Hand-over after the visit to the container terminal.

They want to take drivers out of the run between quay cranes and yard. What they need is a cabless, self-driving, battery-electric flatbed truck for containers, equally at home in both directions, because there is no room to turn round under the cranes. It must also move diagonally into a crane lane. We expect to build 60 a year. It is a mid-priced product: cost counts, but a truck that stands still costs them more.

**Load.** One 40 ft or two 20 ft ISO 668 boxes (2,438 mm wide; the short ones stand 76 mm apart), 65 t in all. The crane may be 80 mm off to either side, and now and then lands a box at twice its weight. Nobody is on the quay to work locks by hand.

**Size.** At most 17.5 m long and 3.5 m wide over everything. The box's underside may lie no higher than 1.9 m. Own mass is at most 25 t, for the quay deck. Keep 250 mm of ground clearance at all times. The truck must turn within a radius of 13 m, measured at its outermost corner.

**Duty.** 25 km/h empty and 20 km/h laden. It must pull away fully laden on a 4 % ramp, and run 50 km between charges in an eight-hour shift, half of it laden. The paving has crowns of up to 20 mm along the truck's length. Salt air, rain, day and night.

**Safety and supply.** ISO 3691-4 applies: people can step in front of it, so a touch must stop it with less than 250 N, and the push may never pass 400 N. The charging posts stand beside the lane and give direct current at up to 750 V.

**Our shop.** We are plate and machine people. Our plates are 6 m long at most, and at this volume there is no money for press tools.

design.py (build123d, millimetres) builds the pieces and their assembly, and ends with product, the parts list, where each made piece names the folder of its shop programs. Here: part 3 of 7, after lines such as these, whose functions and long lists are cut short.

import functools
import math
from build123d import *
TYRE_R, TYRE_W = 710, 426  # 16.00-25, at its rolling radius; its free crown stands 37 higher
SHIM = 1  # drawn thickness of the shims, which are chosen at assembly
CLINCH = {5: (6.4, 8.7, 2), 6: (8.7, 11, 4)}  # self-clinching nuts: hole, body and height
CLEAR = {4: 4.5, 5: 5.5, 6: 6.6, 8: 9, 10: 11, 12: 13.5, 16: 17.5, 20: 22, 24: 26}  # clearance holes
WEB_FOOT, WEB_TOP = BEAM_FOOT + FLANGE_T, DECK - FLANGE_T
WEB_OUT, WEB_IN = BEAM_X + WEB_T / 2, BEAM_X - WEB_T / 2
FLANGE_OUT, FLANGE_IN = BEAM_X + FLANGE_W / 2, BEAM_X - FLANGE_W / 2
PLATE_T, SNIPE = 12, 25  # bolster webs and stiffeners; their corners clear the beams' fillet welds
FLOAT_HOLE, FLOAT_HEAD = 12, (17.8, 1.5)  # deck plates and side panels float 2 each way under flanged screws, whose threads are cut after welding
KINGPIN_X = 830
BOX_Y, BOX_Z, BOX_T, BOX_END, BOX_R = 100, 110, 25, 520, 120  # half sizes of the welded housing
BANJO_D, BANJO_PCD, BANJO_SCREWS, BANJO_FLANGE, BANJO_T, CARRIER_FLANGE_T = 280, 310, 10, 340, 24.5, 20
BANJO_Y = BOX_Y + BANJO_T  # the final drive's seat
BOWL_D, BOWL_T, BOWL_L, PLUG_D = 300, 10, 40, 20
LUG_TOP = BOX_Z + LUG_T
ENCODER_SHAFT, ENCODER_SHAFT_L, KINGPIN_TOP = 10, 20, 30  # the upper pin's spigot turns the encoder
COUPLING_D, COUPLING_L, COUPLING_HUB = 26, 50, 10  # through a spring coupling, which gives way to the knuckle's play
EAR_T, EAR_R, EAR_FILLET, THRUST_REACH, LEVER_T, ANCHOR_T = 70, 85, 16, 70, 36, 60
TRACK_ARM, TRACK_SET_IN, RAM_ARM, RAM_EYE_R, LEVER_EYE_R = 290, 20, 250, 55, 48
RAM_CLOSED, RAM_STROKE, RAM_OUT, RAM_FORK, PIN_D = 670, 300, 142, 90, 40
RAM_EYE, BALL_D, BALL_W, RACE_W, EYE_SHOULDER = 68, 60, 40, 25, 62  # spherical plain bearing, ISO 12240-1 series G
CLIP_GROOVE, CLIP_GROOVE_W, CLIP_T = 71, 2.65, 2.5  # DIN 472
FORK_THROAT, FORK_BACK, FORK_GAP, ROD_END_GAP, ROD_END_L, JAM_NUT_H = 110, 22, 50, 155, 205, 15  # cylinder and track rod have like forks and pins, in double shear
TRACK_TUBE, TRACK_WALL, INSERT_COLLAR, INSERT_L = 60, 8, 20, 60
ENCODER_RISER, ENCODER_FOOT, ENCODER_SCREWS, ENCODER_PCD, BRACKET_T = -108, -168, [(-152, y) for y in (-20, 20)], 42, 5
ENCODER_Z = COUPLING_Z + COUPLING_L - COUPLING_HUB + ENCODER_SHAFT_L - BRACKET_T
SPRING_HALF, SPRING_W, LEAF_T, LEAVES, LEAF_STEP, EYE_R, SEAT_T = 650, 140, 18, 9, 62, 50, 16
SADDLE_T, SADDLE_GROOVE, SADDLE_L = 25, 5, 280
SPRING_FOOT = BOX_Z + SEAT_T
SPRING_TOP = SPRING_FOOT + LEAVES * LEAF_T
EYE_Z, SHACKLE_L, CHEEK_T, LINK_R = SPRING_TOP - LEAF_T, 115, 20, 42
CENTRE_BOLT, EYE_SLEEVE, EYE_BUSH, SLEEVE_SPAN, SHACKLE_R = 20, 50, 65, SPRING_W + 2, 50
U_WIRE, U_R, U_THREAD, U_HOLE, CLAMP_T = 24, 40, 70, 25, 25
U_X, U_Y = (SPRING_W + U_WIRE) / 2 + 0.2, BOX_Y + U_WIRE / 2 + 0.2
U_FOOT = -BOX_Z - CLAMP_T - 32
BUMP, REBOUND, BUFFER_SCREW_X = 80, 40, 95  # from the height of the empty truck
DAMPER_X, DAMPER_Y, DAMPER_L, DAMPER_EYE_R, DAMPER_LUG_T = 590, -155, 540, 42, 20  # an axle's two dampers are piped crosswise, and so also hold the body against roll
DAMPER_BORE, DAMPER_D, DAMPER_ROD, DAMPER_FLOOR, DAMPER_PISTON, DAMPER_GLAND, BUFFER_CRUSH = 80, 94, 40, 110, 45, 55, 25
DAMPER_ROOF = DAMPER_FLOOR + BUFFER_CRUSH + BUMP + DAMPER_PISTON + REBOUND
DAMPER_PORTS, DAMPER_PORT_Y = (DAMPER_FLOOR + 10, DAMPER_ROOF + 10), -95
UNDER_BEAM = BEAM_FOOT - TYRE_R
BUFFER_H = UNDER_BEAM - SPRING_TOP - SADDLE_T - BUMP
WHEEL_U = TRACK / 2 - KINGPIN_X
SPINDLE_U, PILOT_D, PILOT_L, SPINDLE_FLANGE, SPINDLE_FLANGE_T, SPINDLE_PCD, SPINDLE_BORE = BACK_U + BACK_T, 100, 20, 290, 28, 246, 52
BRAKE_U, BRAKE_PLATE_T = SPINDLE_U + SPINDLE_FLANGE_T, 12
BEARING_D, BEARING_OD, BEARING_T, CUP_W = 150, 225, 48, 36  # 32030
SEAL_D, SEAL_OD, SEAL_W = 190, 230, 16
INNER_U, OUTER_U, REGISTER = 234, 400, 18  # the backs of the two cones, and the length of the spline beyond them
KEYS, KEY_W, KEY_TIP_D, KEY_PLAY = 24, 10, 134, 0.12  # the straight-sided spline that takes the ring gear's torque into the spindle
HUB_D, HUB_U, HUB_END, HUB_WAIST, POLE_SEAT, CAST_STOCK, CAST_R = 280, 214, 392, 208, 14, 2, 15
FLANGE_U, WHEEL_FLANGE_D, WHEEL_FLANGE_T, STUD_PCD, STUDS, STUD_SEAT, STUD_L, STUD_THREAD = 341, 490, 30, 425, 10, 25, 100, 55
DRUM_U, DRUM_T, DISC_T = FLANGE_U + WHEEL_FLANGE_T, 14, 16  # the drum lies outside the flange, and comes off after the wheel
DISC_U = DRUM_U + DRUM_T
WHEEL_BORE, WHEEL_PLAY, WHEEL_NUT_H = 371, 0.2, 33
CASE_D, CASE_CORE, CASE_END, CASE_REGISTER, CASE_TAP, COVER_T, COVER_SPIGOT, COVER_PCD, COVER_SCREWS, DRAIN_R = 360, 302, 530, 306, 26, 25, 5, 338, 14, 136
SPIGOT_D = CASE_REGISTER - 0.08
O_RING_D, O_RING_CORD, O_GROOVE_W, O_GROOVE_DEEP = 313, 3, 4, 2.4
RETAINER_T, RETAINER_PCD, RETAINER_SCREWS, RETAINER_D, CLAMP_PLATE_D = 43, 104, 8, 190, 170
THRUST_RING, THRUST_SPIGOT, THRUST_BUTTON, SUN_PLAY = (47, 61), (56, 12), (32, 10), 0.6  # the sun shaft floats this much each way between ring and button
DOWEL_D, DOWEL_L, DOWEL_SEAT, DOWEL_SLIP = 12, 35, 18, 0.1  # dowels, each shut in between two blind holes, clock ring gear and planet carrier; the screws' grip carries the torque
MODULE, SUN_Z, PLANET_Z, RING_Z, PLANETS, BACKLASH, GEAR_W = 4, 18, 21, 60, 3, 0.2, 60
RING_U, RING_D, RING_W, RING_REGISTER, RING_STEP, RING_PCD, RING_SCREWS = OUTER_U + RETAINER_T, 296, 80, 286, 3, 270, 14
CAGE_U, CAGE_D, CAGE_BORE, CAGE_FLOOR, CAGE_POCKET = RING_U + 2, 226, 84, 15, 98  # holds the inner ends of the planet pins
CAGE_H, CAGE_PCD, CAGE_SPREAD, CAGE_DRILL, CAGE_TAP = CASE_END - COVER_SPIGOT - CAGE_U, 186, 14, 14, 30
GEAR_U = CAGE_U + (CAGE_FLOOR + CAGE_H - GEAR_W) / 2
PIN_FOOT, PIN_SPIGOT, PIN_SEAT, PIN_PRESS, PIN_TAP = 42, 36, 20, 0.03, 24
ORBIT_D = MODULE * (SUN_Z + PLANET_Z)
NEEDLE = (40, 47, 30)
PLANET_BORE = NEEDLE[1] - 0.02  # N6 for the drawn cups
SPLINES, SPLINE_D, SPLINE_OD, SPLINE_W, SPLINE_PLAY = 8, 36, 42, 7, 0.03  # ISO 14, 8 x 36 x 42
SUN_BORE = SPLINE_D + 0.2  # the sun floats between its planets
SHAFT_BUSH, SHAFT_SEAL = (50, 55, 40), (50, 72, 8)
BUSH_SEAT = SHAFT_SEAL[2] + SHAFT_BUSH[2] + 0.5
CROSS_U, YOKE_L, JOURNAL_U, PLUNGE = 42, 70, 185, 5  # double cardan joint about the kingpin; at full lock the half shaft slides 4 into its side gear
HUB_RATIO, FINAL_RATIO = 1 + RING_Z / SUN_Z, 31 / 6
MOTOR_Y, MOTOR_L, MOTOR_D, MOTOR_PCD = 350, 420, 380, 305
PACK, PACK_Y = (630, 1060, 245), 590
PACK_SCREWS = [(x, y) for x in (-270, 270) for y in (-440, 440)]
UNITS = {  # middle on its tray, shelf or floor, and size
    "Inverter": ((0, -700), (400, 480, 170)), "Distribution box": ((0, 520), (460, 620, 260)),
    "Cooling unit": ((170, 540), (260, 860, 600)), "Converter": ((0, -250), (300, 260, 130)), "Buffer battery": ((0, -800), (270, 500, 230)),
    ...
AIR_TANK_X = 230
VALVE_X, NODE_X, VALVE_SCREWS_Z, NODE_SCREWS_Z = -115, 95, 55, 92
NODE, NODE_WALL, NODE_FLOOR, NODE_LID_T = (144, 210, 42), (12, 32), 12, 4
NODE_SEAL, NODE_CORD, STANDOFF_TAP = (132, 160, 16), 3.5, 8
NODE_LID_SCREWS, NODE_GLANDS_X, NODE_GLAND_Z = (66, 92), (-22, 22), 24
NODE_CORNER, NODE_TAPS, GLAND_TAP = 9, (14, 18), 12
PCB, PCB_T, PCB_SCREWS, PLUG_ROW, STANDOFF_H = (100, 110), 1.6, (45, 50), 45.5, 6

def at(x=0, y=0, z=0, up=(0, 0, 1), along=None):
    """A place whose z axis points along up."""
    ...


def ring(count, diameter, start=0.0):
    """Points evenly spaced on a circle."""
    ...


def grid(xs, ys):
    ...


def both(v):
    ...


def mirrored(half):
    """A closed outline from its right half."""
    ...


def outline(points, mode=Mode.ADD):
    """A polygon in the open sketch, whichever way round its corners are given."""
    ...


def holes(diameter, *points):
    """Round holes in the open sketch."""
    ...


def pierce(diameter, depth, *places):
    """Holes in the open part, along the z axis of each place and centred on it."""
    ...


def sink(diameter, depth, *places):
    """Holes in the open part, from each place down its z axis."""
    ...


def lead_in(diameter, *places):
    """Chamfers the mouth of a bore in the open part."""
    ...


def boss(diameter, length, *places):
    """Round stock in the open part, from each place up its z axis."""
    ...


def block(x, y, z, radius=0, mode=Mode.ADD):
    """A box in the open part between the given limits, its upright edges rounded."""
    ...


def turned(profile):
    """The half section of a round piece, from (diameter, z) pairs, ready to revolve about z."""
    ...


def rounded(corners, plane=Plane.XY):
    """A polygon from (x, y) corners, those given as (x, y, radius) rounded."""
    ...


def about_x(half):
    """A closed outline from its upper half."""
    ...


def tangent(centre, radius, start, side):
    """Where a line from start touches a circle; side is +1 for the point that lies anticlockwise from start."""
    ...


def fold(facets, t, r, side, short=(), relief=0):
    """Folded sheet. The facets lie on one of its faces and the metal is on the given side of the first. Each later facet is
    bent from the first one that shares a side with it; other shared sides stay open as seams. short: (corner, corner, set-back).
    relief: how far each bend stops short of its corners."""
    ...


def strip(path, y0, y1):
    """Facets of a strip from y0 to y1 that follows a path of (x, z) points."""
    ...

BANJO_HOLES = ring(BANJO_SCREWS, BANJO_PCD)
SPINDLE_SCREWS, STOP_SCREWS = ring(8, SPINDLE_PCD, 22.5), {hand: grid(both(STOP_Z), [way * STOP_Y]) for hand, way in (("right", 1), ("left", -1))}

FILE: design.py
INSERT_PROFILE = [(TRACK_TUBE - 2 * TRACK_WALL - 2.4, INSERT_COLLAR - INSERT_L), (TRACK_TUBE - 2 * TRACK_WALL - 0.4, INSERT_COLLAR - INSERT_L + 1), (TRACK_TUBE - 2 * TRACK_WALL - 0.4, 0), (TRACK_TUBE, 0),
                  (TRACK_TUBE, INSERT_COLLAR - 3), (TRACK_TUBE - 6, INSERT_COLLAR)]


def make_track_rod_insert():
    with BuildPart() as insert:
        revolve(turned([(30, INSERT_COLLAR - INSERT_L), *INSERT_PROFILE, (30, INSERT_COLLAR)]), Axis.Z)
    return insert.part


def make_encoder_bracket():
    with BuildPart() as bracket:
        add(fold(strip([(ENCODER_FOOT, LUG_TOP), (ENCODER_RISER, LUG_TOP), (ENCODER_RISER, ENCODER_Z), (36, ENCODER_Z)], *both(35)), BRACKET_T, 10, (0, 0, 1)))
        pierce(CLEAR[8], 4 * BRACKET_T, *[(u, y, LUG_TOP) for u, y in ENCODER_SCREWS])
        pierce(CLEAR[5], 4 * BRACKET_T, *[(u, 0, ENCODER_Z) for u in both(ENCODER_PCD / 2)])
        pierce(16, 4 * BRACKET_T, (0, 0, ENCODER_Z))
    return bracket.part


# ================================================================ suspension
def hanger_outline(drop, radius, width):
    """A lug that hangs from the beam, its pin on the origin."""
    with BuildSketch(Plane.YZ) as lug:
        outline([(-radius, 0), (radius, 0), (radius, 10), (width / 2, drop), (-width / 2, drop), (-radius, 10)])
        Circle(radius)
    return lug.sketch


def make_spring_hanger():
    with BuildPart() as cheek:
        extrude(hanger_outline(UNDER_BEAM - EYE_Z, 55, 300), CHEEK_T / 2, both=True)
        pierce(PIN_D + 0.3, 2 * CHEEK_T, at(up=(1, 0, 0)))
    return cheek.part


def make_shackle_hanger():
    with BuildPart() as lug:
        extrude(hanger_outline(UNDER_BEAM - EYE_Z - SHACKLE_L, SHACKLE_R, 200), SPRING_W / 2, both=True)
        pierce(EYE_BUSH, 2 * SPRING_W, at(up=(1, 0, 0)))
        lead_in(EYE_BUSH, at(SPRING_W / 2, up=(1, 0, 0)))
    return lug.part


def make_shackle_link():
    with BuildPart() as link:
        with BuildSketch(Plane.YZ):
            SlotCenterToCenter(SHACKLE_L, 2 * LINK_R, rotation=90)
            holes(PIN_D + 0.3, *grid([0], both(SHACKLE_L / 2)))
        extrude(amount=CHEEK_T / 2, both=True)
    return link.part


def make_damper_lug():
    """Two of them stand on the yoke's flank; the pin is on the origin."""
    with BuildPart() as lug:
        extrude(hanger_outline(-DAMPER_Y - BOX_Y, DAMPER_EYE_R, 160), DAMPER_LUG_T / 2, both=True)
        pierce(PIN_D + 0.3, 2 * DAMPER_LUG_T, at(up=(1, 0, 0)))
    return lug.part

def make_damper_bracket():
    """A web stiffener with an ear, so that the damper's force reaches both flanges; the pin is on the origin."""
    web, edge, foot, top = WEB_OUT - DAMPER_X, FLANGE_OUT - 15 - DAMPER_X, WEB_FOOT - TYRE_R - DAMPER_L, WEB_TOP - TYRE_R - DAMPER_L
    low, high = (edge, foot), (edge, 4 * DAMPER_EYE_R)
    with BuildPart() as plate:
        with BuildSketch(Plane.XZ):
            add(rounded([(web + SNIPE, foot), low, tangent((0, 0), DAMPER_EYE_R, low, 1), tangent((0, 0), DAMPER_EYE_R, high, -1), (*high, 80), (edge, top), (web + SNIPE, top), (web, top - SNIPE), (web, foot + SNIPE)]))
            Circle(DAMPER_EYE_R)
            holes(PIN_D + 0.3, (0, 0))
        extrude(amount=DAMPER_LUG_T / 2, both=True)
    return plate.part


def saddle_casting():
    """Its shoulders and grooves follow the bends of the U-bolts."""
    shoulder = U_R - U_WIRE / 2 + SADDLE_GROOVE
    with BuildPart() as saddle:
        with BuildSketch(Plane.XZ):
            with Locations((0, SADDLE_T - shoulder)):
                SlotCenterToCenter(2 * (U_X - U_R), 2 * shoulder)
        extrude(amount=SADDLE_L, both=True)
        with BuildSketch(Plane.YZ):
            outline(mirrored([(SADDLE_L / 2, 0), (SADDLE_L / 2 - 0.6, SADDLE_T)]))
        extrude(amount=U_X, both=True, mode=Mode.INTERSECT)
        add([Pos(0, y, -SPRING_TOP) * make_u_bolt() for y in both(U_Y)], mode=Mode.SUBTRACT)
    return saddle.part


def make_spring_saddle():
    with BuildPart() as saddle:
        add(saddle_casting())
        sink(CENTRE_BOLT + 0.5, SADDLE_T, (0, 0, SADDLE_T))
    return saddle.part


def make_spring_clamp():
    """The U-bolts' nuts draw it up under the housing, whose tension chord has no weld here."""
    with BuildPart() as plate:
        with BuildSketch():
            RectangleRounded(2 * U_X + 60, 2 * U_Y + 70, 25)
            holes(U_HOLE, *grid(both(U_X), both(U_Y)))
        extrude(amount=CLAMP_T)
    return plate.part


U_TOP = SPRING_TOP + SADDLE_T - SADDLE_GROOVE + U_WIRE / 2


def make_u_bolt():
    with BuildPart() as bolt:
        with BuildLine(Plane.XZ):
            FilletPolyline((-U_X, U_FOOT), (-U_X, U_TOP), (U_X, U_TOP), (U_X, U_FOOT), radius=U_R)
        with BuildSketch(Plane((-U_X, 0, U_FOOT))):
            Circle(U_WIRE / 2)
        sweep()
    return bolt.part


# ================================================================ wheel end
PILOT_U, SPINDLE_END = SPINDLE_U - PILOT_L, OUTER_U + REGISTER - SHIM
SPINDLE_OUTSIDE = [(PILOT_D - 2, PILOT_U), (PILOT_D - 0.04, PILOT_U + 1), (PILOT_D - 0.04, SPINDLE_U), (SPINDLE_FLANGE, SPINDLE_U), (SPINDLE_FLANGE, BRAKE_U), (SEAL_D, BRAKE_U), (SEAL_D, INNER_U - 3),
                   (SEAL_D - 3, INNER_U), (BEARING_D - 0.02, INNER_U), (BEARING_D - 0.02, SPINDLE_END - 1), (BEARING_D - 2, SPINDLE_END)]
SPINDLE_INSIDE = [(SHAFT_SEAL[1] + 1, PILOT_U), (SHAFT_SEAL[1], PILOT_U + 1), (SHAFT_SEAL[1], PILOT_U + SHAFT_SEAL[2]), (SHAFT_BUSH[1], PILOT_U + SHAFT_SEAL[2]),
                  (SHAFT_BUSH[1], PILOT_U + BUSH_SEAT), (SPINDLE_BORE, PILOT_U + BUSH_SEAT), (SPINDLE_BORE, SPINDLE_END)]
RETAINER_HOLES, RETAINER_BORE, RETAINER_SINK = ring(RETAINER_SCREWS, RETAINER_PCD), 26, 16.5
SPINDLE_TAP, RING_DOWELS, COVER_DOWELS = 36, ring(2, RING_PCD, 90), ring(2, COVER_PCD)


def make_spindle():
    with BuildPart() as spindle:
        revolve(turned(SPINDLE_OUTSIDE + SPINDLE_INSIDE[::-1]), Axis.Z)
        sink(CLEAR[20], SPINDLE_FLANGE_T, *[(x, y, BRAKE_U) for x, y in SPINDLE_SCREWS])
        sink(16, SPINDLE_TAP, *[(x, y, SPINDLE_END) for x, y in RETAINER_HOLES])
        with BuildSketch(Plane.XY.offset(SPINDLE_END)):
            with PolarLocations(BEARING_D / 2, KEYS, 180 / KEYS):
                SlotCenterToCenter(BEARING_D - KEY_TIP_D + 1, KEY_W)
        extrude(amount=-REGISTER, mode=Mode.SUBTRACT)
    return spindle.part


def make_bearing_shim():
    """Its thickness sets the preload of the wheel bearings, and the retainer's screws clamp through it."""
    with BuildPart() as shim:
        with BuildSketch():
            Circle(KEY_TIP_D / 2 - 1)
            holes(SPINDLE_BORE + 2, (0, 0))
            holes(CLEAR[16], *RETAINER_HOLES)
        extrude(amount=SHIM)
    return shim.part


HUB_PILOT, HUB_PILOT_END, CUP_SEAT, REGISTER_U = WHEEL_BORE - WHEEL_PLAY, DISC_U + DISC_T + 2, BEARING_OD - 0.06, CASE_END - COVER_SPIGOT - 2
HUB_BARREL = [(HUB_D + 5, HUB_U + POLE_SEAT), (HUB_D + 14, FLANGE_U)]  # barrel and gear case keep their draft
HUB_CASE = [(CASE_D + 5, HUB_PILOT_END), (CASE_D, CASE_END)]
HUB_FILLETS = ((HUB_BARREL[1], CAST_R), (HUB_CASE[0], 2.5), ((CASE_CORE, HUB_END), 5))  # at the flange's root, and outside and inside the gear case
HUB_OUTSIDE = [(HUB_D, HUB_U), (HUB_D, HUB_U + POLE_SEAT), *HUB_BARREL, (WHEEL_FLANGE_D, FLANGE_U), (WHEEL_FLANGE_D, DRUM_U), (HUB_PILOT, DRUM_U), (HUB_PILOT, HUB_PILOT_END), *HUB_CASE]
HUB_INSIDE = [(SEAL_OD, HUB_U), (SEAL_OD, HUB_U + SEAL_W + 2), (CUP_SEAT, HUB_U + SEAL_W + 2), (CUP_SEAT, INNER_U + BEARING_T), (HUB_WAIST, INNER_U + BEARING_T), (HUB_WAIST, OUTER_U - BEARING_T),
              (CUP_SEAT, OUTER_U - BEARING_T), (CUP_SEAT, HUB_END), (CASE_CORE, HUB_END), (CASE_CORE, REGISTER_U), (CASE_REGISTER, REGISTER_U), (CASE_REGISTER, CASE_END)]
STUD_HOLES, COVER_HOLES, RING_HOLES, PLANET_HOLES = ring(STUDS, STUD_PCD, 9), ring(COVER_SCREWS, COVER_PCD, 180 / COVER_SCREWS), ring(RING_SCREWS, RING_PCD), ring(PLANETS, ORBIT_D)
CAGE_HOLES, HUB_PLUGS = [p for a in both(CAGE_SPREAD) for p in ring(PLANETS, CAGE_PCD, 180 / PLANETS + a)], grid(both(DRAIN_R), [0])  # oil filler and drain


def hub_section(profile, *fillets):
    """A half section from (diameter, u) pairs; fillets are (corner, radius)."""
    with BuildSketch(Plane.XZ) as section:
        outline([(d / 2, u) for d, u in profile])
        for (d, u), radius in fillets:
            fillet(section.vertices().sort_by_distance((d / 2, u))[0], radius)
    return section.sketch


def make_hub():
    """Bearing barrel, wheel flange and gear case are one casting; drum and wheel are centred on its pilot."""
    with BuildPart() as hub:
        revolve(hub_section(HUB_OUTSIDE + HUB_INSIDE[::-1], *HUB_FILLETS), Axis.Z)
        lead_in(SEAL_OD, at(z=HUB_U, up=(0, 0, -1)))
        lead_in(CASE_REGISTER, (0, 0, CASE_END))
        sink(STUD_SEAT, WHEEL_FLANGE_T, *[(x, y, DRUM_U) for x, y in STUD_HOLES])
        sink(12, CASE_TAP, *[(x, y, CASE_END) for x, y in COVER_HOLES])
        sink(DOWEL_D, DOWEL_SEAT, *[(x, y, CASE_END) for x, y in COVER_DOWELS])
    return hub.part


def make_hub_cover():
    with BuildPart() as cover:
        boss(CASE_D, COVER_T)
        with BuildSketch():
            Circle((O_RING_D + O_GROOVE_W) / 2)
            holes(O_RING_D - O_GROOVE_W, (0, 0))
        extrude(amount=O_GROOVE_DEEP, mode=Mode.SUBTRACT)
        pierce(CLEAR[12], 4 * COVER_T, *COVER_HOLES)
        pierce(PLUG_D, 4 * COVER_T, *HUB_PLUGS)
    return cover.part


SUN_RECESS, SUN_END = (56, 5), GEAR_U + GEAR_W + 6
BUTTON_U = SUN_END + SUN_PLAY
BUTTON_SEAT = BUTTON_U + THRUST_BUTTON[1] - CASE_END


def make_planet_carrier():
    with BuildPart() as carrier:
        add(make_hub_cover())
        boss(SPIGOT_D, COVER_SPIGOT, (0, 0, -COVER_SPIGOT))
        pierce(PLUG_D, 4 * COVER_T, *HUB_PLUGS)
        sink(PIN_SPIGOT, PIN_SEAT, *[at(x, y, -COVER_SPIGOT, (0, 0, -1)) for x, y in PLANET_HOLES])
        pierce(CLEAR[12], 4 * COVER_T, *PLANET_HOLES)
        pierce(CLEAR[16], 4 * COVER_T, *CAGE_HOLES)
        sink(DOWEL_D + DOWEL_SLIP, DOWEL_SEAT, *[at(x, y, 0, (0, 0, -1)) for x, y in COVER_DOWELS])
        sink(*SUN_RECESS, at(z=-COVER_SPIGOT, up=(0, 0, -1)))
        sink(THRUST_BUTTON[0], BUTTON_SEAT, at(up=(0, 0, -1)))
    return carrier.part


def make_planet_cage():
    """A floor and three posts, screwed to the carrier; the three pins set it true before its screws are tightened."""
    with BuildPart() as cage:
        with BuildSketch():
            Circle(CAGE_D / 2)
            holes(CAGE_BORE, (0, 0))
            holes(PIN_FOOT, *PLANET_HOLES)
            holes(CAGE_DRILL, *CAGE_HOLES)
        extrude(amount=CAGE_H)
        sink(CAGE_POCKET, CAGE_H - CAGE_FLOOR, *[(x, y, CAGE_H) for x, y in PLANET_HOLES])
        sink(16, CAGE_TAP, *[(x, y, CAGE_H) for x, y in CAGE_HOLES])
    return cage.part


RETAINER_RECESS = [(BEARING_D + 1, 0), (BEARING_D + 0.04, 0.5), (BEARING_D + 0.04, REGISTER)]
CARRIER_RECESS = CLAMP_PLATE_D + 0.2
CARRIER_INSIDE = [(CARRIER_RECESS + 1, RETAINER_T), (CARRIER_RECESS, RETAINER_T - 0.5), (CARRIER_RECESS, REGISTER), (KEY_TIP_D, REGISTER), (KEY_TIP_D, 0)]
CLAMP_PLATE_OUTSIDE = [(CLAMP_PLATE_D - 2, REGISTER), (CLAMP_PLATE_D, REGISTER + 1), (CLAMP_PLATE_D, RETAINER_T - 1), (CLAMP_PLATE_D - 2, RETAINER_T)]
CLAMP_PLATE_INSIDE = [(THRUST_SPIGOT[0] + 1, RETAINER_T), (THRUST_SPIGOT[0], RETAINER_T - 0.5), (THRUST_SPIGOT[0], REGISTER)]
THRUST_RING_H = GEAR_U - SUN_PLAY - RING_U
THRUST_RING_OUTSIDE = [(THRUST_SPIGOT[0] - 1, -THRUST_SPIGOT[1]), (THRUST_SPIGOT[0] + 0.08, 1 - THRUST_SPIGOT[1]), (THRUST_SPIGOT[0] + 0.08, 0), (THRUST_RING[1] + 9, 0), (THRUST_RING[1] + 9, THRUST_RING_H - 9),
                       (THRUST_RING[1], THRUST_RING_H - 4.5), (THRUST_RING[1], THRUST_RING_H)]
BUTTON_PROFILE = [(THRUST_BUTTON[0] - 1, 0), (THRUST_BUTTON[0] + PIN_PRESS, 0.5), (THRUST_BUTTON[0] + PIN_PRESS, THRUST_BUTTON[1] - 1), (THRUST_BUTTON[0] - 2, THRUST_BUTTON[1])]
RETAINER_OUTSIDE = [(RETAINER_D - 2, 0), (RETAINER_D, 1), (RETAINER_D, RETAINER_T - 1), (RETAINER_D - 2, RETAINER_T)]
CARRIER_OUTSIDE = [(RING_D - 2, 0), (RING_D, 1), (RING_D, RETAINER_T - RING_STEP - 0.2), (RING_REGISTER - 0.6, RETAINER_T - RING_STEP - 0.2), (RING_REGISTER - 0.6, RETAINER_T - 0.5), (RING_REGISTER - 1.6, RETAINER_T)]
RING_BORE, RING_SINK, BUTTON_VENT = 20, 13, 6


def make_bearing_retainer():
    """Clamps the bearings of an idle wheel."""
    with BuildPart() as disc:
        revolve(turned([*RETAINER_OUTSIDE, (0, RETAINER_T), (0, REGISTER), *RETAINER_RECESS[::-1]]), Axis.Z)
        pierce(CLEAR[16], 2 * RETAINER_T, *RETAINER_HOLES)
    return disc.part


def keyed_bore():
    """Centred on the spindle's ground seat."""
    with BuildSketch() as bore:
        Circle(RETAINER_RECESS[1][0] / 2)
        with PolarLocations(KEY_TIP_D / 2, KEYS, 180 / KEYS):
            Rectangle(KEY_W, KEY_W - KEY_PLAY, align=(Align.MIN, Align.CENTER), mode=Mode.SUBTRACT)
    return bore.sketch


def make_ring_gear_carrier():
    """Splined onto the spindle, it holds the ring gear still, and bears on the outer cone."""
    with BuildPart() as disc:
        revolve(turned(CARRIER_OUTSIDE + CARRIER_INSIDE), Axis.Z)
        extrude(keyed_bore(), REGISTER, mode=Mode.SUBTRACT)
        sink(DOWEL_D + DOWEL_SLIP, DOWEL_SEAT, *[(x, y, RETAINER_T) for x, y in RING_DOWELS])
        sink(CLEAR[12], RETAINER_T, *[at(x, y, 0, (0, 0, -1)) for x, y in RING_HOLES])
        sink(RING_BORE, RING_SINK, *[at(x, y, 0, (0, 0, -1)) for x, y in RING_HOLES])
    return disc.part


def make_carrier_retainer():
    """Clamps ring gear carrier and bearings onto the spindle; no torque passes through its screws."""
    with BuildPart() as disc:
        revolve(turned(CLAMP_PLATE_OUTSIDE + CLAMP_PLATE_INSIDE), Axis.Z)
        pierce(CLEAR[16], 2 * RETAINER_T, *RETAINER_HOLES)
        sink(RETAINER_BORE, RETAINER_SINK, *[(x, y, RETAINER_T) for x, y in RETAINER_HOLES])
    return disc.part


def make_sun_thrust_ring():
    """Pressed into the retainer; the sun's hardened face runs on it when the shaft is drawn inward."""
    with BuildPart() as collar:
        revolve(turned([(THRUST_RING[0], -THRUST_SPIGOT[1]), *THRUST_RING_OUTSIDE, (THRUST_RING[0], THRUST_RING_H)]), Axis.Z)
    return collar.part


def make_thrust_button():
    """Hardened, and pressed into the planet carrier; it takes the sun shaft's outward thrust."""
    with BuildPart() as button:
        revolve(turned([(BUTTON_VENT, 0), *BUTTON_PROFILE, (BUTTON_VENT, THRUST_BUTTON[1])]), Axis.Z)
    return button.part


ROOT_FILLET = ((0, 0.38), (0.05, 0.23), (0.17, 0.11), (0.42, 0.02))  # as the hob leaves it: up and out, in modules


def gear_outline(teeth, tip, root, thinner, steps=5):
    """An involute wheel of 20 degrees, a tooth on +x; tip and root in modules from the pitch circle."""
    pitch, angle = MODULE * teeth / 2, math.radians(20)
    base, r0, r1 = pitch * math.cos(angle), pitch - root * MODULE, pitch + tip * MODULE
    involute = lambda r: math.tan(math.acos(base / r)) - math.acos(base / r) if r > base else 0
    half = lambda r: (math.pi * MODULE / 2 - thinner) / (2 * pitch) + involute(pitch) - involute(r)
    start = max(base, r0)
    side = [(r0 + up * MODULE, half(r0) + out * MODULE / r0) for up, out in ROOT_FILLET if start > r0] + [(r, half(r)) for r in (start + (r1 - start) * k / steps for k in range(steps + 1))]
    flank = [(r, -a) for r, a in side] + side[::-1]
    return [(r * math.cos(a + k * 2 * math.pi / teeth), r * math.sin(a + k * 2 * math.pi / teeth)) for k in range(teeth) for r, a in flank]


def spline_outline(play):
    """Straight-sided spline, grown by play."""
    w, r0, r1 = SPLINE_W / 2 + play, SPLINE_D / 2 + play, SPLINE_OD / 2 + play
    flank = [(r0, -math.asin(w / r0)), (r1, -math.asin(w / r1)), (r1, math.asin(w / r1)), (r0, math.asin(w / r0)), (r0, math.pi / SPLINES)]
    return [(r * math.cos(a + k * 2 * math.pi / SPLINES), r * math.sin(a + k * 2 * math.pi / SPLINES)) for k in range(SPLINES) for r, a in flank]


def make_sun_gear():
    with BuildPart() as gear:
        with BuildSketch():
            outline(gear_outline(SUN_Z, 1, 1.25, BACKLASH))
            outline(spline_outline(SPLINE_PLAY), Mode.SUBTRACT)
            holes(SUN_BORE, (0, 0))
        extrude(amount=GEAR_W)
    return gear.part


def make_planet_gear():
    with BuildPart() as gear:
        with BuildSketch():
            outline(gear_outline(PLANET_Z, 1, 1.25, BACKLASH))
            holes(PLANET_BORE, (0, 0))
        extrude(amount=GEAR_W)
    return gear.part


RING_GAPS, RING_TAP = gear_outline(RING_Z, 1.25, 0.85, -BACKLASH, 3), 24
RING_OUTSIDE = [(RING_D - 1, -RING_STEP), (RING_D, 0.5 - RING_STEP), (RING_D, RING_W - 1), (RING_D - 2, RING_W)]


def make_ring_gear():
    with BuildPart() as gear:
        revolve(turned([*RING_OUTSIDE, (0, RING_W), (0, 0), (RING_REGISTER, 0), (RING_REGISTER, -RING_STEP)]), Axis.Z)
        with BuildSketch():
            outline(RING_GAPS)
        extrude(amount=RING_W, mode=Mode.SUBTRACT)
        sink(12, RING_TAP, *[at(x, y, 0, (0, 0, -1)) for x, y in RING_HOLES])
        sink(DOWEL_D, DOWEL_SEAT, *[at(x, y, 0, (0, 0, -1)) for x, y in RING_DOWELS])
    return gear.part


PIN_END, PIN_JOURNAL = CAGE_H + PIN_SEAT - 1, NEEDLE[0] - 0.01  # h5 for the needles
PLANET_PIN = [(PIN_FOOT - 1, 0), (PIN_FOOT + PIN_PRESS, 0.5), (PIN_FOOT + PIN_PRESS, CAGE_FLOOR - 1.5), (PIN_JOURNAL, CAGE_FLOOR - 0.5), (PIN_JOURNAL, CAGE_H),
              (PIN_SPIGOT + PIN_PRESS, CAGE_H), (PIN_SPIGOT + PIN_PRESS, PIN_END - 2), (PIN_SPIGOT - 1, PIN_END)]


def make_planet_pin():
    """Pressed into cage and carrier; a screw draws its shoulder home."""
    with BuildPart() as pin:
        revolve(turned([(0, 0), *PLANET_PIN, (0, PIN_END)]), Axis.Z)
        sink(12, PIN_TAP, (0, 0, PIN_END))
    return pin.part


# ================================================================ axle node: the maker's controller for one axle's steering
NODE_POCKET = (NODE[0] - 2 * NODE_WALL[0], NODE[1] - 2 * NODE_WALL[1])
NODE_LID_HOLES, PCB_HOLES = grid(both(NODE_LID_SCREWS[0]), both(NODE_LID_SCREWS[1])), grid(both(PCB_SCREWS[0]), both(PCB_SCREWS[1]))
NODE_GLANDS = [at(x, s * NODE[1] / 2, NODE_GLAND_Z, (0, s, 0)) for s in both(1) for x in NODE_GLANDS_X]


def seal_track(width):
    """The band round the node's pocket in which its seal lies."""
    with BuildSketch() as track:
        for grow, mode in ((width, Mode.ADD), (-width, Mode.SUBTRACT)):
            RectangleRounded(NODE_SEAL[0] + grow, NODE_SEAL[1] + grow, NODE_SEAL[2] + grow / 2, mode=mode)
    return track.sketch


def make_node_housing():
    with BuildPart() as housing:
        block(both(NODE[0] / 2), both(NODE[1] / 2), (0, NODE[2]))
        block(both(NODE_POCKET[0] / 2), both(NODE_POCKET[1] / 2), (NODE_FLOOR, NODE[2]), NODE_CORNER, Mode.SUBTRACT)
        sink(5, NODE_TAPS[0], *[(x, y, NODE[2]) for x, y in NODE_LID_HOLES])
        extrude(Pos(0, 0, NODE[2]) * seal_track(O_GROOVE_W), -O_GROOVE_DEEP, mode=Mode.SUBTRACT)
        sink(3, STANDOFF_TAP, *[(x, y, NODE_FLOOR) for x, y in PCB_HOLES])
        sink(8, NODE_TAPS[1], *[at(0, y, 0, (0, 0, -1)) for y in both(NODE_SCREWS_Z)])
        sink(14.5, NODE_WALL[1], *NODE_GLANDS)
        sink(16, GLAND_TAP, *NODE_GLANDS)
    return housing.part


def make_node_lid():
    with BuildPart() as lid:
        with BuildSketch():
            RectangleRounded(*NODE[:2], 3)
            holes(CLEAR[5], *NODE_LID_HOLES)
        extrude(amount=NODE_LID_T)
    return lid.part


PLUG_PEGS = [*[(x, -1, both(2.35)) for x in NODE_GLANDS_X], (NODE_GLANDS_X[0], 1, both(5.35)), (NODE_GLANDS_X[1], 1, (-5.35, 8.35))]  # Micro-Fit plugs of four, six and seven ways


def make_node_board():
    with BuildPart() as board:
        with BuildSketch():
            Rectangle(*PCB)
            holes(3.2, *PCB_HOLES)
            holes(3, *[(x + s, row * (PLUG_ROW + 4.32)) for x, row, pegs in PLUG_PEGS for s in pegs])
        extrude(amount=PCB_T)
    return board.part


# ================================================================ standard parts
HEX = {5: (8, 3.5, 4.7), 6: (10, 4, 5.2), 8: (13, 5.3, 6.8), 10: (16, 6.4, 8.4), 12: (18, 7.5, 10.8), 16: (24, 10, 14.8), 20: (30, 12.5, 18), 24: (36, 15, 21.5), 30: (46, 18.7, 25.6)}  # flats, head, nut
CAP = {3: (5.5, 2.5), 5: (8.5, 4), 6: (10, 5), 8: (13, 6), 10: (16, 8), 12: (18, 10), 16: (24, 14), 20: (30, 17)}  # head, key
BUTTON = {5: (9.5, 2.75, 3), 6: (10.5, 3.3, 4), 8: (14, 4.4, 5)}  # head, height, key


def hexagon(flats, z0, z1, mode=Mode.ADD):
    corners = [(x, y, z0) for x, y in ring(6, flats / math.cos(math.pi / 6))]
    add(Solid.extrude(Face(Wire.make_polygon(corners)), Vector(0, 0, z1 - z0)), mode=mode)


@functools.cache
def bolt(d, length):
    with BuildPart() as part:
        hexagon(HEX[d][0], 0, HEX[d][1])
        boss(d, length, (0, 0, -length))
    return part.part


@functools.cache
def cap_screw(d, length):
    with BuildPart() as part:
        boss(CAP[d][0], d)
        boss(d, length, (0, 0, -length))
        hexagon(CAP[d][1], 0.45 * d, d, Mode.SUBTRACT)
    return part.part


@functools.cache
def button_screw(d, length):
    head, high, key = BUTTON[d]
    with BuildPart() as part:
        revolve(turned([(0, -length), (d, -length), (d, 0), (head, 0), (head, 0.15 * high), (0.8 * head, 0.65 * high), (0.5 * head, high), (0, high)]), Axis.Z)
        hexagon(key, 0.4 * high, high, Mode.SUBTRACT)
    return part.part


@functools.cache
def flanged_screw(length):
    with BuildPart() as part:
        add(button_screw(8, length))
        boss(*FLOAT_HEAD)
    return part.part


def sunk_screw(d, length):
    with BuildPart() as part:
        revolve(turned([(0, -length), (d, -length), (d, -0.62 * d), (2.24 * d, 0), (0, 0)]), Axis.Z)
        hexagon(0.6 * d, -0.35 * d, 0, Mode.SUBTRACT)
    return part.part


@functools.cache
def nut(d, high=None, flats=None):
    with BuildPart() as part:
        hexagon(flats or HEX[d][0], 0, high or HEX[d][2])
        pierce(d, 100, Pos())
    return part.part


@functools.cache
def collar_nut(d, high, collar=50, thick=7):
    with BuildPart() as part:
        hexagon(HEX[d][0], 0, high)
        boss(collar, thick)
        pierce(d, 100, Pos())
    return part.part


def round_part(*profile):
    with BuildPart() as part:
        revolve(turned(profile), Axis.Z)
    return part.part


def sleeve(bore, outside, length, z=0):
    return round_part((bore, z), (outside, z), (outside, z + length), (bore, z + length))


def lip_seal(bore, outside, width):
    return round_part((outside, 0), (outside, width), (outside - 5, width), (outside - 5, 2.5), (bore + 7, 2.5), (bore + 4, 0.8 * width), (bore, 0.7 * width), (bore + 3, 0))


def end_cap(outside, width):
    return round_part((0, 0), (outside, 0), (outside, width), (outside - 5, width), (outside - 5, 2.5), (0, 2.5))


def clinch_nut(d):
    hole, body, high = CLINCH[d]
    return round_part((d, -0.9), (hole, -0.9), (hole, 0), (body, 0), (body, high), (d, high))


def make_dowel():
    d = DOWEL_D + 0.012  # ISO 8734, m6
    return round_part((0, 0), (d - 1.2, 0), (d, 1.6), (d, DOWEL_L - 1.6), (d - 1.2, DOWEL_L), (0, DOWEL_L))


def grommet(hole, bore, length):
    """A rubber bush with a collar, for a hole that cables pass."""
    return round_part((bore, -length), (hole, -length), (hole, 0), (hole + 8, 0), (hole + 8, 3), (bore, 3))


def tube_plug(width, high, wall, open_end=False):
    """Its head lies on the tube's end at z = 0; an open one lines the edge for cables."""
    with BuildPart() as plug:
        block(both(width / 2), both(high / 2), (0, 5), 2 * wall)
        block(both(width / 2 - wall), both(high / 2 - wall), (-13, 0), wall)
        block(both(width / 2 - wall - 1.6), both(high / 2 - wall - 1.6), (-13, 5 * open_end), wall - 1, Mode.SUBTRACT)
    return plug.part


def make_node_seal():
    """Drawn free; the lid squeezes it by a third."""
    with BuildPart() as seal:
        extrude(seal_track(NODE_CORD), NODE_CORD)
    return seal.part


def make_breather():
    with BuildPart() as breather:
        hexagon(24, 0, 8)
        revolve(turned([(0, -12), (PLUG_D, -12), (PLUG_D, 8), (14, 8), (14, 12), (24, 12), (24, 20), (0, 22)]), Axis.Z)
    return breather.part


def make_o_ring():
    """Drawn free; the cover squeezes it by a fifth."""
    with BuildPart() as part:
        Torus(O_RING_D / 2, O_RING_CORD / 2)
    return part.part


def make_oil_plug():
    with BuildPart() as plug:
        boss(26, 4)
        boss(20, 12, (0, 0, -12))
        hexagon(10, -4, 4, Mode.SUBTRACT)
    return plug.part


def make_grease_nipple():
    with BuildPart() as nipple:
        hexagon(11, 0, 4)
        revolve(turned([(0, -6), (10, -6), (10, 0), (6, 4), (4.5, 8), (6.5, 10), (4, 12), (0, 12)]), Axis.Z)
    return nipple.part


def make_standoff():
    with BuildPart() as part:
        hexagon(5.5, 0, STANDOFF_H)
        boss(3, 6, (0, 0, -6))
        sink(3, 5, (0, 0, STANDOFF_H))
    return part.part


def make_gland():
    with BuildPart() as gland:
        hexagon(19, 0, 3.5)
        revolve(turned([(0, -8), (16, -8), (16, 1), (15.2, 3.5), (15.2, 5.5), (21.2, 5.5), (21.2, 19), (15.2, 25), (0, 25)]), Axis.Z)
        pierce(9, 60, Pos())
    return gland.part


# ================================================================ bought running gear
def make_tyre():
    wave = [(-215, -12), (-120, -12), (-75, 18), (-25, 18), (25, -18), (75, -18), (120, 12), (215, 12)]
    with BuildPart() as tyre:
        with BuildSketch(Plane.XZ):
            with BuildLine():
                for s in both(1):
                    Polyline((360, s * 112), (317.5, s * 112), (317.5, s * 143), (368.5, s * 143))  # bead, on an 11.25-25 rim
                    ThreePointArc((368.5, s * 143), (430, s * 196), (510, s * TYRE_W / 2))
                    ThreePointArc((510, s * TYRE_W / 2), (600, s * 204), (680, s * 180))
                    ThreePointArc((680, s * 180), (696, s * 167), (703, s * 148))
                    ThreePointArc((360, s * 112), (520, s * 182), (650, s * 110))
                ThreePointArc((703, -148), (TYRE_R, 0), (703, 148))
                Line((650, -110), (650, 110))
            make_face()
        revolve(axis=Axis.Z)
        with BuildSketch(*[Plane(Rot(0, 0, 10 * k + 5) * at(TYRE_R - 32, 0, 0, (1, 0, 0), (0, 0, 1))) for k in range(36)]):
            outline([*[(z, y - 9) for z, y in wave], *[(z, y + 9) for z, y in wave[::-1]]])
        extrude(amount=50, mode=Mode.SUBTRACT)
    return tyre.part


def make_rim():
    disc = DISC_U - WHEEL_U
    with BuildPart() as rim:
        revolve(turned([(611, -157), (720, -157), (737, -150), (737, -143), (635, -143), (635, 143), (737, 143), (737, 150), (720, 157), (611, 157),
                        (611, disc + DISC_T), (WHEEL_BORE, disc + DISC_T), (WHEEL_BORE, disc), (611, disc)]), Axis.Z)
        pierce(CLEAR[24], 200, *[(x, y, disc) for x, y in STUD_HOLES])
        pierce(50, 200, *[(x, y, disc) for x, y in ring(5, 545, 18)])
    return rim.part


def make_brake_drum():
    with BuildPart() as drum:
        revolve(turned([(500, 170), (552, 170), (552, 195), (536, 205), (536, DISC_U - 20), (510, DISC_U), (WHEEL_BORE, DISC_U), (WHEEL_BORE, DRUM_U), (500, DRUM_U)]), Axis.Z)
        sink(CLEAR[24], DRUM_T, *[(x, y, DISC_U) for x, y in STUD_HOLES])
    return drum.part


def make_wheel_stud():
    knurl, grip = STUD_SEAT + 0.08, WHEEL_FLANGE_T - 4
    return round_part((0, -STUD_L), (24, -STUD_L), (24, -grip - 2), (knurl, -grip), (knurl, 0), (40, 0), (40, 8), (36, 10), (0, 10))


CHAMBER_AT, CHAMBER_D, CHAMBER_Z = (15, -250), 150, (70, 320)  # u and y, and its ends above the axle's middle


def make_drum_brake():
    """Spider, dust shield, two shoes, cam shaft, spring chamber and wheel speed sensor; x points down."""
    plate = BRAKE_U + BRAKE_PLATE_T
    with BuildPart() as brake:
        revolve(turned([(SEAL_D + 1, BRAKE_U), (298, BRAKE_U), (298, 160), (556, 160), (556, 165), (330, 165), (330, plate), (SEAL_D + 1, plate)]), Axis.Z)
        for side in (0, 180):
            with BuildSketch(Plane.XZ.rotated((0, 0, side - 68))):
                outline([(232, 176), (249, 176), (249, 326), (232, 326), (232, 258), (175, 258), (175, 244), (232, 244)])
            revolve(axis=Axis.Z, revolution_arc=136)
        boss(40, 93, *[(x, y, 165) for x in both(78) for y in both(185)])
        boss(38, 262 - CHAMBER_AT[0], (0, -215, CHAMBER_AT[0]))
        block((-CHAMBER_Z[0] - 2, 25), (-275, -195), (CHAMBER_AT[0] - 15, CHAMBER_AT[0] + 15))
        boss(CHAMBER_D, 70, *[at(-z, CHAMBER_AT[1], CHAMBER_AT[0], (-1, 0, 0)) for z in (CHAMBER_Z[0], CHAMBER_Z[1] - 130)])
        boss(CHAMBER_D - 24, CHAMBER_Z[1] - CHAMBER_Z[0], at(-CHAMBER_Z[0], CHAMBER_AT[1], CHAMBER_AT[0], (-1, 0, 0)))
        boss(16, HUB_U - 1 - plate, (0, 156, plate))
        sink(CLEAR[20], BRAKE_PLATE_T, *[(x, y, plate) for x, y in SPINDLE_SCREWS])
    return brake.part


def make_pole_ring():
    with BuildPart() as wheel:
        add(sleeve(HUB_D - 0.08, 324, 12))
        with BuildSketch():
            with PolarLocations(158, 24):
                Rectangle(14, 18)
        extrude(amount=12, mode=Mode.SUBTRACT)
    return wheel.part


def make_bearing_cup():
    return round_part((201, 0), (BEARING_OD - 4, 0), (BEARING_OD, 2), (BEARING_OD, CUP_W), (219, CUP_W))


def make_bearing_cone():
    """Inner ring with its rollers, drawn as one cone."""
    return round_part((BEARING_D, 0), (172, 0), (172, 5), (203.44, 5), (218.94, CUP_W), (214, 41), (188, 43), (188, BEARING_T), (BEARING_D + 4, BEARING_T), (BEARING_D, BEARING_T - 2))


def make_leaf_spring():
    """The two top leaves both wrap the eyes."""
    lengths = [SPRING_HALF - (k + 1) * LEAF_STEP for k in range(LEAVES - 2)]
    with BuildPart() as spring:
        with BuildSketch(Plane.YZ):
            with Locations((0, EYE_Z)):
                Rectangle(2 * SPRING_HALF, 2 * LEAF_T)
            for k, half in enumerate(lengths, 2):
                top = SPRING_TOP - k * LEAF_T
                outline(mirrored([(half - 45, top - LEAF_T), (half, top - 8), (half, top)]))
            with Locations(*grid(both(SPRING_HALF), [EYE_Z])):
                Circle(EYE_R)
        extrude(amount=SPRING_W / 2, both=True)
        boss(CENTRE_BOLT, SPRING_TOP - SPRING_FOOT + 30, (0, 0, SPRING_FOOT - 15))
        eyes = [at(-SLEEVE_SPAN / 2, y, EYE_Z, (1, 0, 0)) for y in both(SPRING_HALF)]
        boss(EYE_SLEEVE, SLEEVE_SPAN, *eyes)  # inner sleeves of its bonded bushes
        pierce(PIN_D + 0.05, 3 * SPRING_W, *eyes)
    return spring.part


def make_shackle_bush():
    """Bonded bush: the pin clamps its inner sleeve, and the rubber twists as the shackle swings."""
    z = SLEEVE_SPAN / 2
    half = [(PIN_D + 0.05, z), (EYE_SLEEVE, z), (EYE_SLEEVE, z - 5), (EYE_BUSH - 5, z - 5), (EYE_BUSH - 5, z - 2), (EYE_BUSH - 1, z - 2), (EYE_BUSH + 0.06, z - 4)]
    return round_part(*half, *[(d, -z) for d, z in half[::-1]])


def make_bump_stop():
    with BuildPart() as stop:
        block(both(BUFFER_SCREW_X + 20), both(60), (-8, 0), 15)
        with BuildSketch(Plane.XY.offset(-8)):
            Rectangle(110, 110)
        extrude(amount=8 - BUFFER_H, taper=15)
        pierce(CLEAR[12], 40, *grid(both(BUFFER_SCREW_X), [0]))
    return stop.part


def damper_eye(place):
    """An eye in the open part, with a sealed spherical bearing whose wide inner ring fills the fork."""
    with Locations(place):
        Cylinder(DAMPER_EYE_R + 5, LEVER_T - 4)
        Cylinder(PIN_D / 2 + 4, FORK_GAP)
    pierce(PIN_D, FORK_GAP, place)

def make_damper_barrel():
    """With its damping and relief valves, and a gas accumulator on the lower port."""
    neck = DAMPER_FLOOR - 35
    with BuildPart() as barrel:
        damper_eye(at(up=(1, 0, 0)))
        block(both(LEVER_T / 2 - 2), both(32), (30, neck))
        boss(DAMPER_D, DAMPER_ROOF + DAMPER_GLAND - neck, (0, 0, neck))
        for z in DAMPER_PORTS:
            block(both(22), (DAMPER_PORT_Y, 0), (z - 20, z + 20), 4)
        add(Pos(0, DAMPER_PORT_Y + 14, DAMPER_PORTS[0] + 20) * round_part((0, 0), (24, 0), (24, 14), (64, 30), (64, 96), (40, 112), (0, 116)))
        sink(DAMPER_BORE, DAMPER_ROOF - DAMPER_FLOOR, (0, 0, DAMPER_ROOF))
        sink(DAMPER_ROD + 0.1, DAMPER_GLAND, (0, 0, DAMPER_ROOF + DAMPER_GLAND))
    return barrel.part


def make_damper_rod():
    piston = DAMPER_ROOF - REBOUND - DAMPER_PISTON
    with BuildPart() as rod:
        damper_eye(at(z=DAMPER_L, up=(0, 1, 0)))
        boss(DAMPER_ROD, DAMPER_L - 35 - piston, (0, 0, piston))
        boss(DAMPER_BORE - 0.1, DAMPER_PISTON, (0, 0, piston))
    return rod.part


def ram_fork(x, way, throat):
    """A fork in the open part, its pin upright at x and its neck toward way. Two bosses hold the bearing's ball, and leave the lever room to tilt."""
    boss(84, RAM_FORK, (x, 0, -RAM_FORK / 2))
    block(sorted((x, x + way * (throat + FORK_BACK))), both(36), both(RAM_FORK / 2))
    block(sorted((x - way * 50, x + way * throat)), both(50), both(FORK_GAP / 2), mode=Mode.SUBTRACT)
    boss(PIN_D + 8, (RAM_FORK - BALL_W) / 4, *[at(x, 0, side * (BALL_W / 2 + 0.1), (0, 0, side)) for side in both(1)])
    pierce(PIN_D + 0.05, 200, (x, 0))


def make_spherical_bearing():
    """Outer ring, seals and ball, drawn as one."""
    with BuildPart() as bearing:
        Sphere(BALL_D / 2)
        Cylinder(BALL_D, BALL_W, mode=Mode.INTERSECT)
        revolve(turned(about_x([(PIN_D, RACE_W / 2), (RAM_EYE - 2, RACE_W / 2), (RAM_EYE, RACE_W / 2 - 1)])), Axis.Z)
        pierce(PIN_D, BALL_D, Pos())
    return bearing.part


def make_eye_circlip():
    with BuildPart() as clip:
        add(sleeve(EYE_SHOULDER - 1, CLIP_GROOVE, CLIP_T))
        block((0, CLIP_GROOVE), both(9), (0, CLIP_T), mode=Mode.SUBTRACT)
    return clip.part


RAM_PORTS = (115, 480)


def make_ram_barrel():
    with BuildPart() as barrel:
        ram_fork(0, 1, RAM_EYE_R + 8)
        boss(115, 450, at(80, up=(1, 0, 0)))
        boss(29, 70, *[at(x, up=(0, -1, 0)) for x in RAM_PORTS])
        sink(100, 365, at(470, up=(1, 0, 0)))
        sink(56.1, 70, at(531, up=(1, 0, 0)))
        sink(13, 22, *[at(x, -70, 0, (0, -1, 0)) for x in RAM_PORTS])
    return barrel.part


def make_ram_rod():
    with BuildPart() as rod:
        ram_fork(RAM_CLOSED, -1, FORK_THROAT)
        boss(56, RAM_CLOSED - FORK_THROAT - 20 - 105, at(105, up=(1, 0, 0)))
        boss(99.9, 65, at(105, up=(1, 0, 0)))
    return rod.part


def make_rod_end():
    with BuildPart() as end:
        ram_fork(0, -1, FORK_THROAT)
        boss(30, ROD_END_L - FORK_THROAT, at(-FORK_THROAT, up=(-1, 0, 0)))
    return end.part


def make_encoder():
    with BuildPart() as body:
        revolve(turned([(10.1, 0), (58, 0), (58, 38), (52, 44), (0, 44), (0, 20), (10.1, 20)]), Axis.Z)
        boss(14, 42, at(z=28, up=(-1, 0, 0)))
        sink(5, 10, *[at(x, up=(0, 0, -1)) for x in both(ENCODER_PCD / 2)])
    return body.part


def make_encoder_shaft():
    return round_part((0, -ENCODER_SHAFT_L), (ENCODER_SHAFT, -ENCODER_SHAFT_L), (ENCODER_SHAFT, 19.9), (0, 19.9))


def make_encoder_coupling():
    """Two slit hubs with their clamp screws, and a close-wound spring between them."""
    hub = COUPLING_HUB + 3
    turns = [(d, z) for k in range(8) for d, z in ((COUPLING_D - 8, hub + 3 * k), (COUPLING_D - 5, hub + 3 * k + 1.5))]
    with BuildPart() as coupling:
        revolve(turned([(ENCODER_SHAFT, 0), (COUPLING_D, 0), (COUPLING_D, hub), *turns, (COUPLING_D - 8, COUPLING_L - hub), (COUPLING_D, COUPLING_L - hub), (COUPLING_D, COUPLING_L), (ENCODER_SHAFT, COUPLING_L)]), Axis.Z)
        pierce(COUPLING_D - 11, COUPLING_L - 2 * hub, (0, 0, COUPLING_L / 2))
        for z in (COUPLING_HUB / 2, COUPLING_L - COUPLING_HUB / 2):
            block((0, COUPLING_D), both(0.5), (z - COUPLING_HUB / 2, z + COUPLING_HUB / 2), mode=Mode.SUBTRACT)
            boss(3, 8, at(9, -4, z, (0, 1, 0)))
            boss(5.5, 7, at(9, -4, z, (0, -1, 0)))
    return coupling.part


def shaft_yoke():
    """A universal joint's fork and the journal behind it, in the open part: its pins lie along x, its shaft runs along +z."""
    boss(42, 104, at(-52, 0, CROSS_U, (1, 0, 0)))
    block(both(52), both(20), (CROSS_U, CROSS_U + 46))
    block(both(35), both(30), (CROSS_U - 30, CROSS_U + 26), mode=Mode.SUBTRACT)
    boss(62, YOKE_L - 38, (0, 0, CROSS_U + 38))
    boss(SHAFT_BUSH[0] - 0.04, JOURNAL_U - CROSS_U - YOKE_L, (0, 0, CROSS_U + YOKE_L))
    pierce(26.06, 120, at(z=CROSS_U, up=(1, 0, 0)))


def make_centre_yoke():
    """Links the two crosses of a double cardan joint; its pins lie along y."""
    with BuildPart() as yoke:
        with BuildSketch(Plane.XZ):
            SlotCenterToCenter(2 * CROSS_U, 42, rotation=90)
            holes(26.06, *grid([0], both(CROSS_U)))
        extrude(amount=52, both=True)
        for end in both(1):
            block(both(30), both(35), sorted((end * (CROSS_U - 22), end * 2 * CROSS_U)), mode=Mode.SUBTRACT)
    return yoke.part


def splined(z0, z1):
    add(Solid.extrude(Face(Wire.make_polygon([(x, y, z0) for x, y in spline_outline(0)])), Vector(0, 0, z1 - z0)))


SIDE_GEAR_X = (22, 82)


def make_half_shaft():
    end, start = (KINGPIN_X - PLUNGE - x for x in SIDE_GEAR_X)
    with BuildPart() as shaft:
        shaft_yoke()
        boss(45, start - JOURNAL_U, (0, 0, JOURNAL_U))
        splined(start, end)
    return shaft.part


def make_sun_shaft():
    end = GEAR_U + GEAR_W
    with BuildPart() as shaft:
        shaft_yoke()
        boss(45, GEAR_U - JOURNAL_U, (0, 0, JOURNAL_U))
        splined(GEAR_U, end)
        revolve(turned([(0, end), (33, end), (33, end + 1.6), (35, end + 1.6), (35, SUN_END), (0, SUN_END)]), Axis.Z)
    return shaft.part


def make_joint_cross():
    with BuildPart() as cross:
        boss(26, 104, at(-52, up=(1, 0, 0)), at(0, -52, up=(0, 1, 0)))
        boss(32, 69.9, at(-34.95, up=(1, 0, 0)), at(0, -34.95, up=(0, 1, 0)))
    return cross.part


def make_circlip():
    with BuildPart() as clip:
        add(sleeve(33, 42, 1.5))
        block((10, 25), both(3), (0, 2), mode=Mode.SUBTRACT)
    return clip.part


CROWN_R = 128
MOTOR_HOLES = ring(8, MOTOR_PCD, 22.5)


def make_final_drive_carrier():
    """About the pinion's axis, z; the half shafts lie along x."""
    with BuildPart() as carrier:
        revolve(turned([(250, BANJO_Y - 10), (BANJO_D - 0.06, BANJO_Y - 10), (BANJO_D - 0.06, BANJO_Y), (BANJO_FLANGE, BANJO_Y), (BANJO_FLANGE, BANJO_Y + CARRIER_FLANGE_T), (272, BANJO_Y + CARRIER_FLANGE_T), (262, 165), (160, 220), (160, 290), (230, MOTOR_Y - 20),
                        (BANJO_FLANGE, MOTOR_Y - 20), (BANJO_FLANGE, MOTOR_Y), (120.1, MOTOR_Y), (120.1, MOTOR_Y - 8), (100, MOTOR_Y - 8), (100, 300), (70.1, 300), (70.1, 190), (130, 190), (236, 138), (250, 120)]), Axis.Z)
        for side in both(1):
            block(sorted((side * 88, side * 118)), both(58), (-58, 135))
        pierce(90.1, 300, at(up=(1, 0, 0)))
        sink(CLEAR[12], CARRIER_FLANGE_T, *[(x, y, BANJO_Y + CARRIER_FLANGE_T) for x, y in BANJO_HOLES], *[(x, y, MOTOR_Y) for x, y in MOTOR_HOLES])
    return carrier.part


def make_crown_wheel():
    """With the differential's case; about the half shafts' axis."""
    face = lambda r: -r / FINAL_RATIO - 0.6
    with BuildPart() as wheel:
        revolve(turned([(60.1, -118), (90, -118), (90, -87.9), (120, -87.9), (150, -60), (2 * CROWN_R - 20, -52), (2 * CROWN_R, -44), (2 * CROWN_R, face(CROWN_R)), (170, face(85)), (150, -25), (150, 55), (120, 87.9),
                        (90, 87.9), (90, 118), (60.1, 118), (60.1, 56.1), (110, 56.1), (110, -56.1), (60.1, -56.1)]), Axis.Z)
        block(both(60), both(20), both(SIDE_GEAR_X[0] - 8.1))  # spider
    return wheel.part


def make_side_gear():
    with BuildPart() as gear:
        revolve(turned([(0, SIDE_GEAR_X[0] - 8), (70, SIDE_GEAR_X[0] - 8), (109, 40), (109, 56), (60, 56), (60, SIDE_GEAR_X[1]), (0, SIDE_GEAR_X[1])]), Axis.Z)
        with BuildSketch(Plane.XY.offset(SIDE_GEAR_X[0])):
            outline(spline_outline(SPLINE_PLAY))
        extrude(amount=SIDE_GEAR_X[1], mode=Mode.SUBTRACT)
    return gear.part


def make_drive_pinion():
    with BuildPart() as pinion:
        revolve(turned([(0, 85), (170 / FINAL_RATIO, 85), (2 * CROWN_R / FINAL_RATIO, CROWN_R), (44, CROWN_R + 4), (44, 175), (90, 175), (90, 189.9), (70, 189.9), (70, 300.1), (90, 300.1), (90, 320), (70, 320), (70, MOTOR_Y - 10), (0, MOTOR_Y - 10)]), Axis.Z)
        with BuildSketch(Plane.XY.offset(MOTOR_Y - 70)):
            outline(spline_outline(SPLINE_PLAY))
        extrude(amount=70, mode=Mode.SUBTRACT)
    return pinion.part


def make_motor_stator():
    """z = 0 on its flange; y points down."""
    r = MOTOR_D
    ribs = [p for k in range(7) for p in ((r - 16, 50 + 46 * k), (r, 54 + 46 * k), (r, 72 + 46 * k), (r - 16, 76 + 46 * k))]
    with BuildPart() as stator:
        revolve(turned([(50.1, -7), (120, -7), (120, 0), (r - 16, 0), *ribs, (r - 16, MOTOR_L - 30), (r - 70, MOTOR_L), (130, MOTOR_L), (120, MOTOR_L + 25), (0, MOTOR_L + 25), (0, MOTOR_L - 5), (50.1, MOTOR_L - 5),
                        (50.1, MOTOR_L - 45), (232, MOTOR_L - 45), (232, 45), (50.1, 45)]), Axis.Z)
        block(both(90), (-r / 2 - 55, -r / 2 + 30), (220, 370))
        boss(24, 40, *[at(x, -150, 120, (0, -1, 0)) for x in both(70)])  # coolant
        sink(12, 26, *[at(x, y, 0, (0, 0, -1)) for x, y in MOTOR_HOLES])
    return stator.part


def make_motor_rotor():
    with BuildPart() as rotor:
        revolve(turned([(0, -10), (50, -10), (50, 45.1), (70, 45.1), (70, 75), (230, 75), (230, MOTOR_L - 75), (70, MOTOR_L - 75), (70, MOTOR_L - 45.1), (50, MOTOR_L - 45.1), (50, MOTOR_L - 10), (0, MOTOR_L - 10)]), Axis.Z)
        splined(-65, -10)
    return rotor.part


# ================================================================ bought equipment, each on z = 0 with tapped holes underneath
def unit_feet(name):
    w, l, _ = UNITS[name][1]
    return grid(both(w / 2 - 40), both(l / 2 - {"Air tank": 120, "Accumulator": 190}.get(name, 60)))


def unit_spots(name):
    x, y = UNITS[name][0]
    return [(s, y) for s in both(AIR_TANK_X)] if name == "Air tank" else [(x, y)]


def unit_screws(name):
    return [(x + a, y + b) for x, y in unit_spots(name) for a, b in unit_feet(name)]


def tap_feet(points, d=10):
    sink(d, 22, *[at(x, y, 0, (0, 0, -1)) for x, y in points])


PACK_POLES = [(x, -PACK[1] / 2 + 60) for x in both(150)]


def make_battery_pack():
    w, l, h = PACK
    with BuildPart() as pack:
        block(both(w / 2), both(l / 2), (0, 60), 25)
        block(both(w / 2 - 15), both(l / 2 - 15), (60, h - 8), 35)
        for x in (-200, -70, 70, 200):
            block((x - 30, x + 30), (140 - l / 2, l / 2 - 60), (h - 8, h), 20)
        boss(44, 30, *[(x, y, h - 8) for x, y in PACK_POLES])
        tap_feet(PACK_SCREWS, 12)
    return pack.part
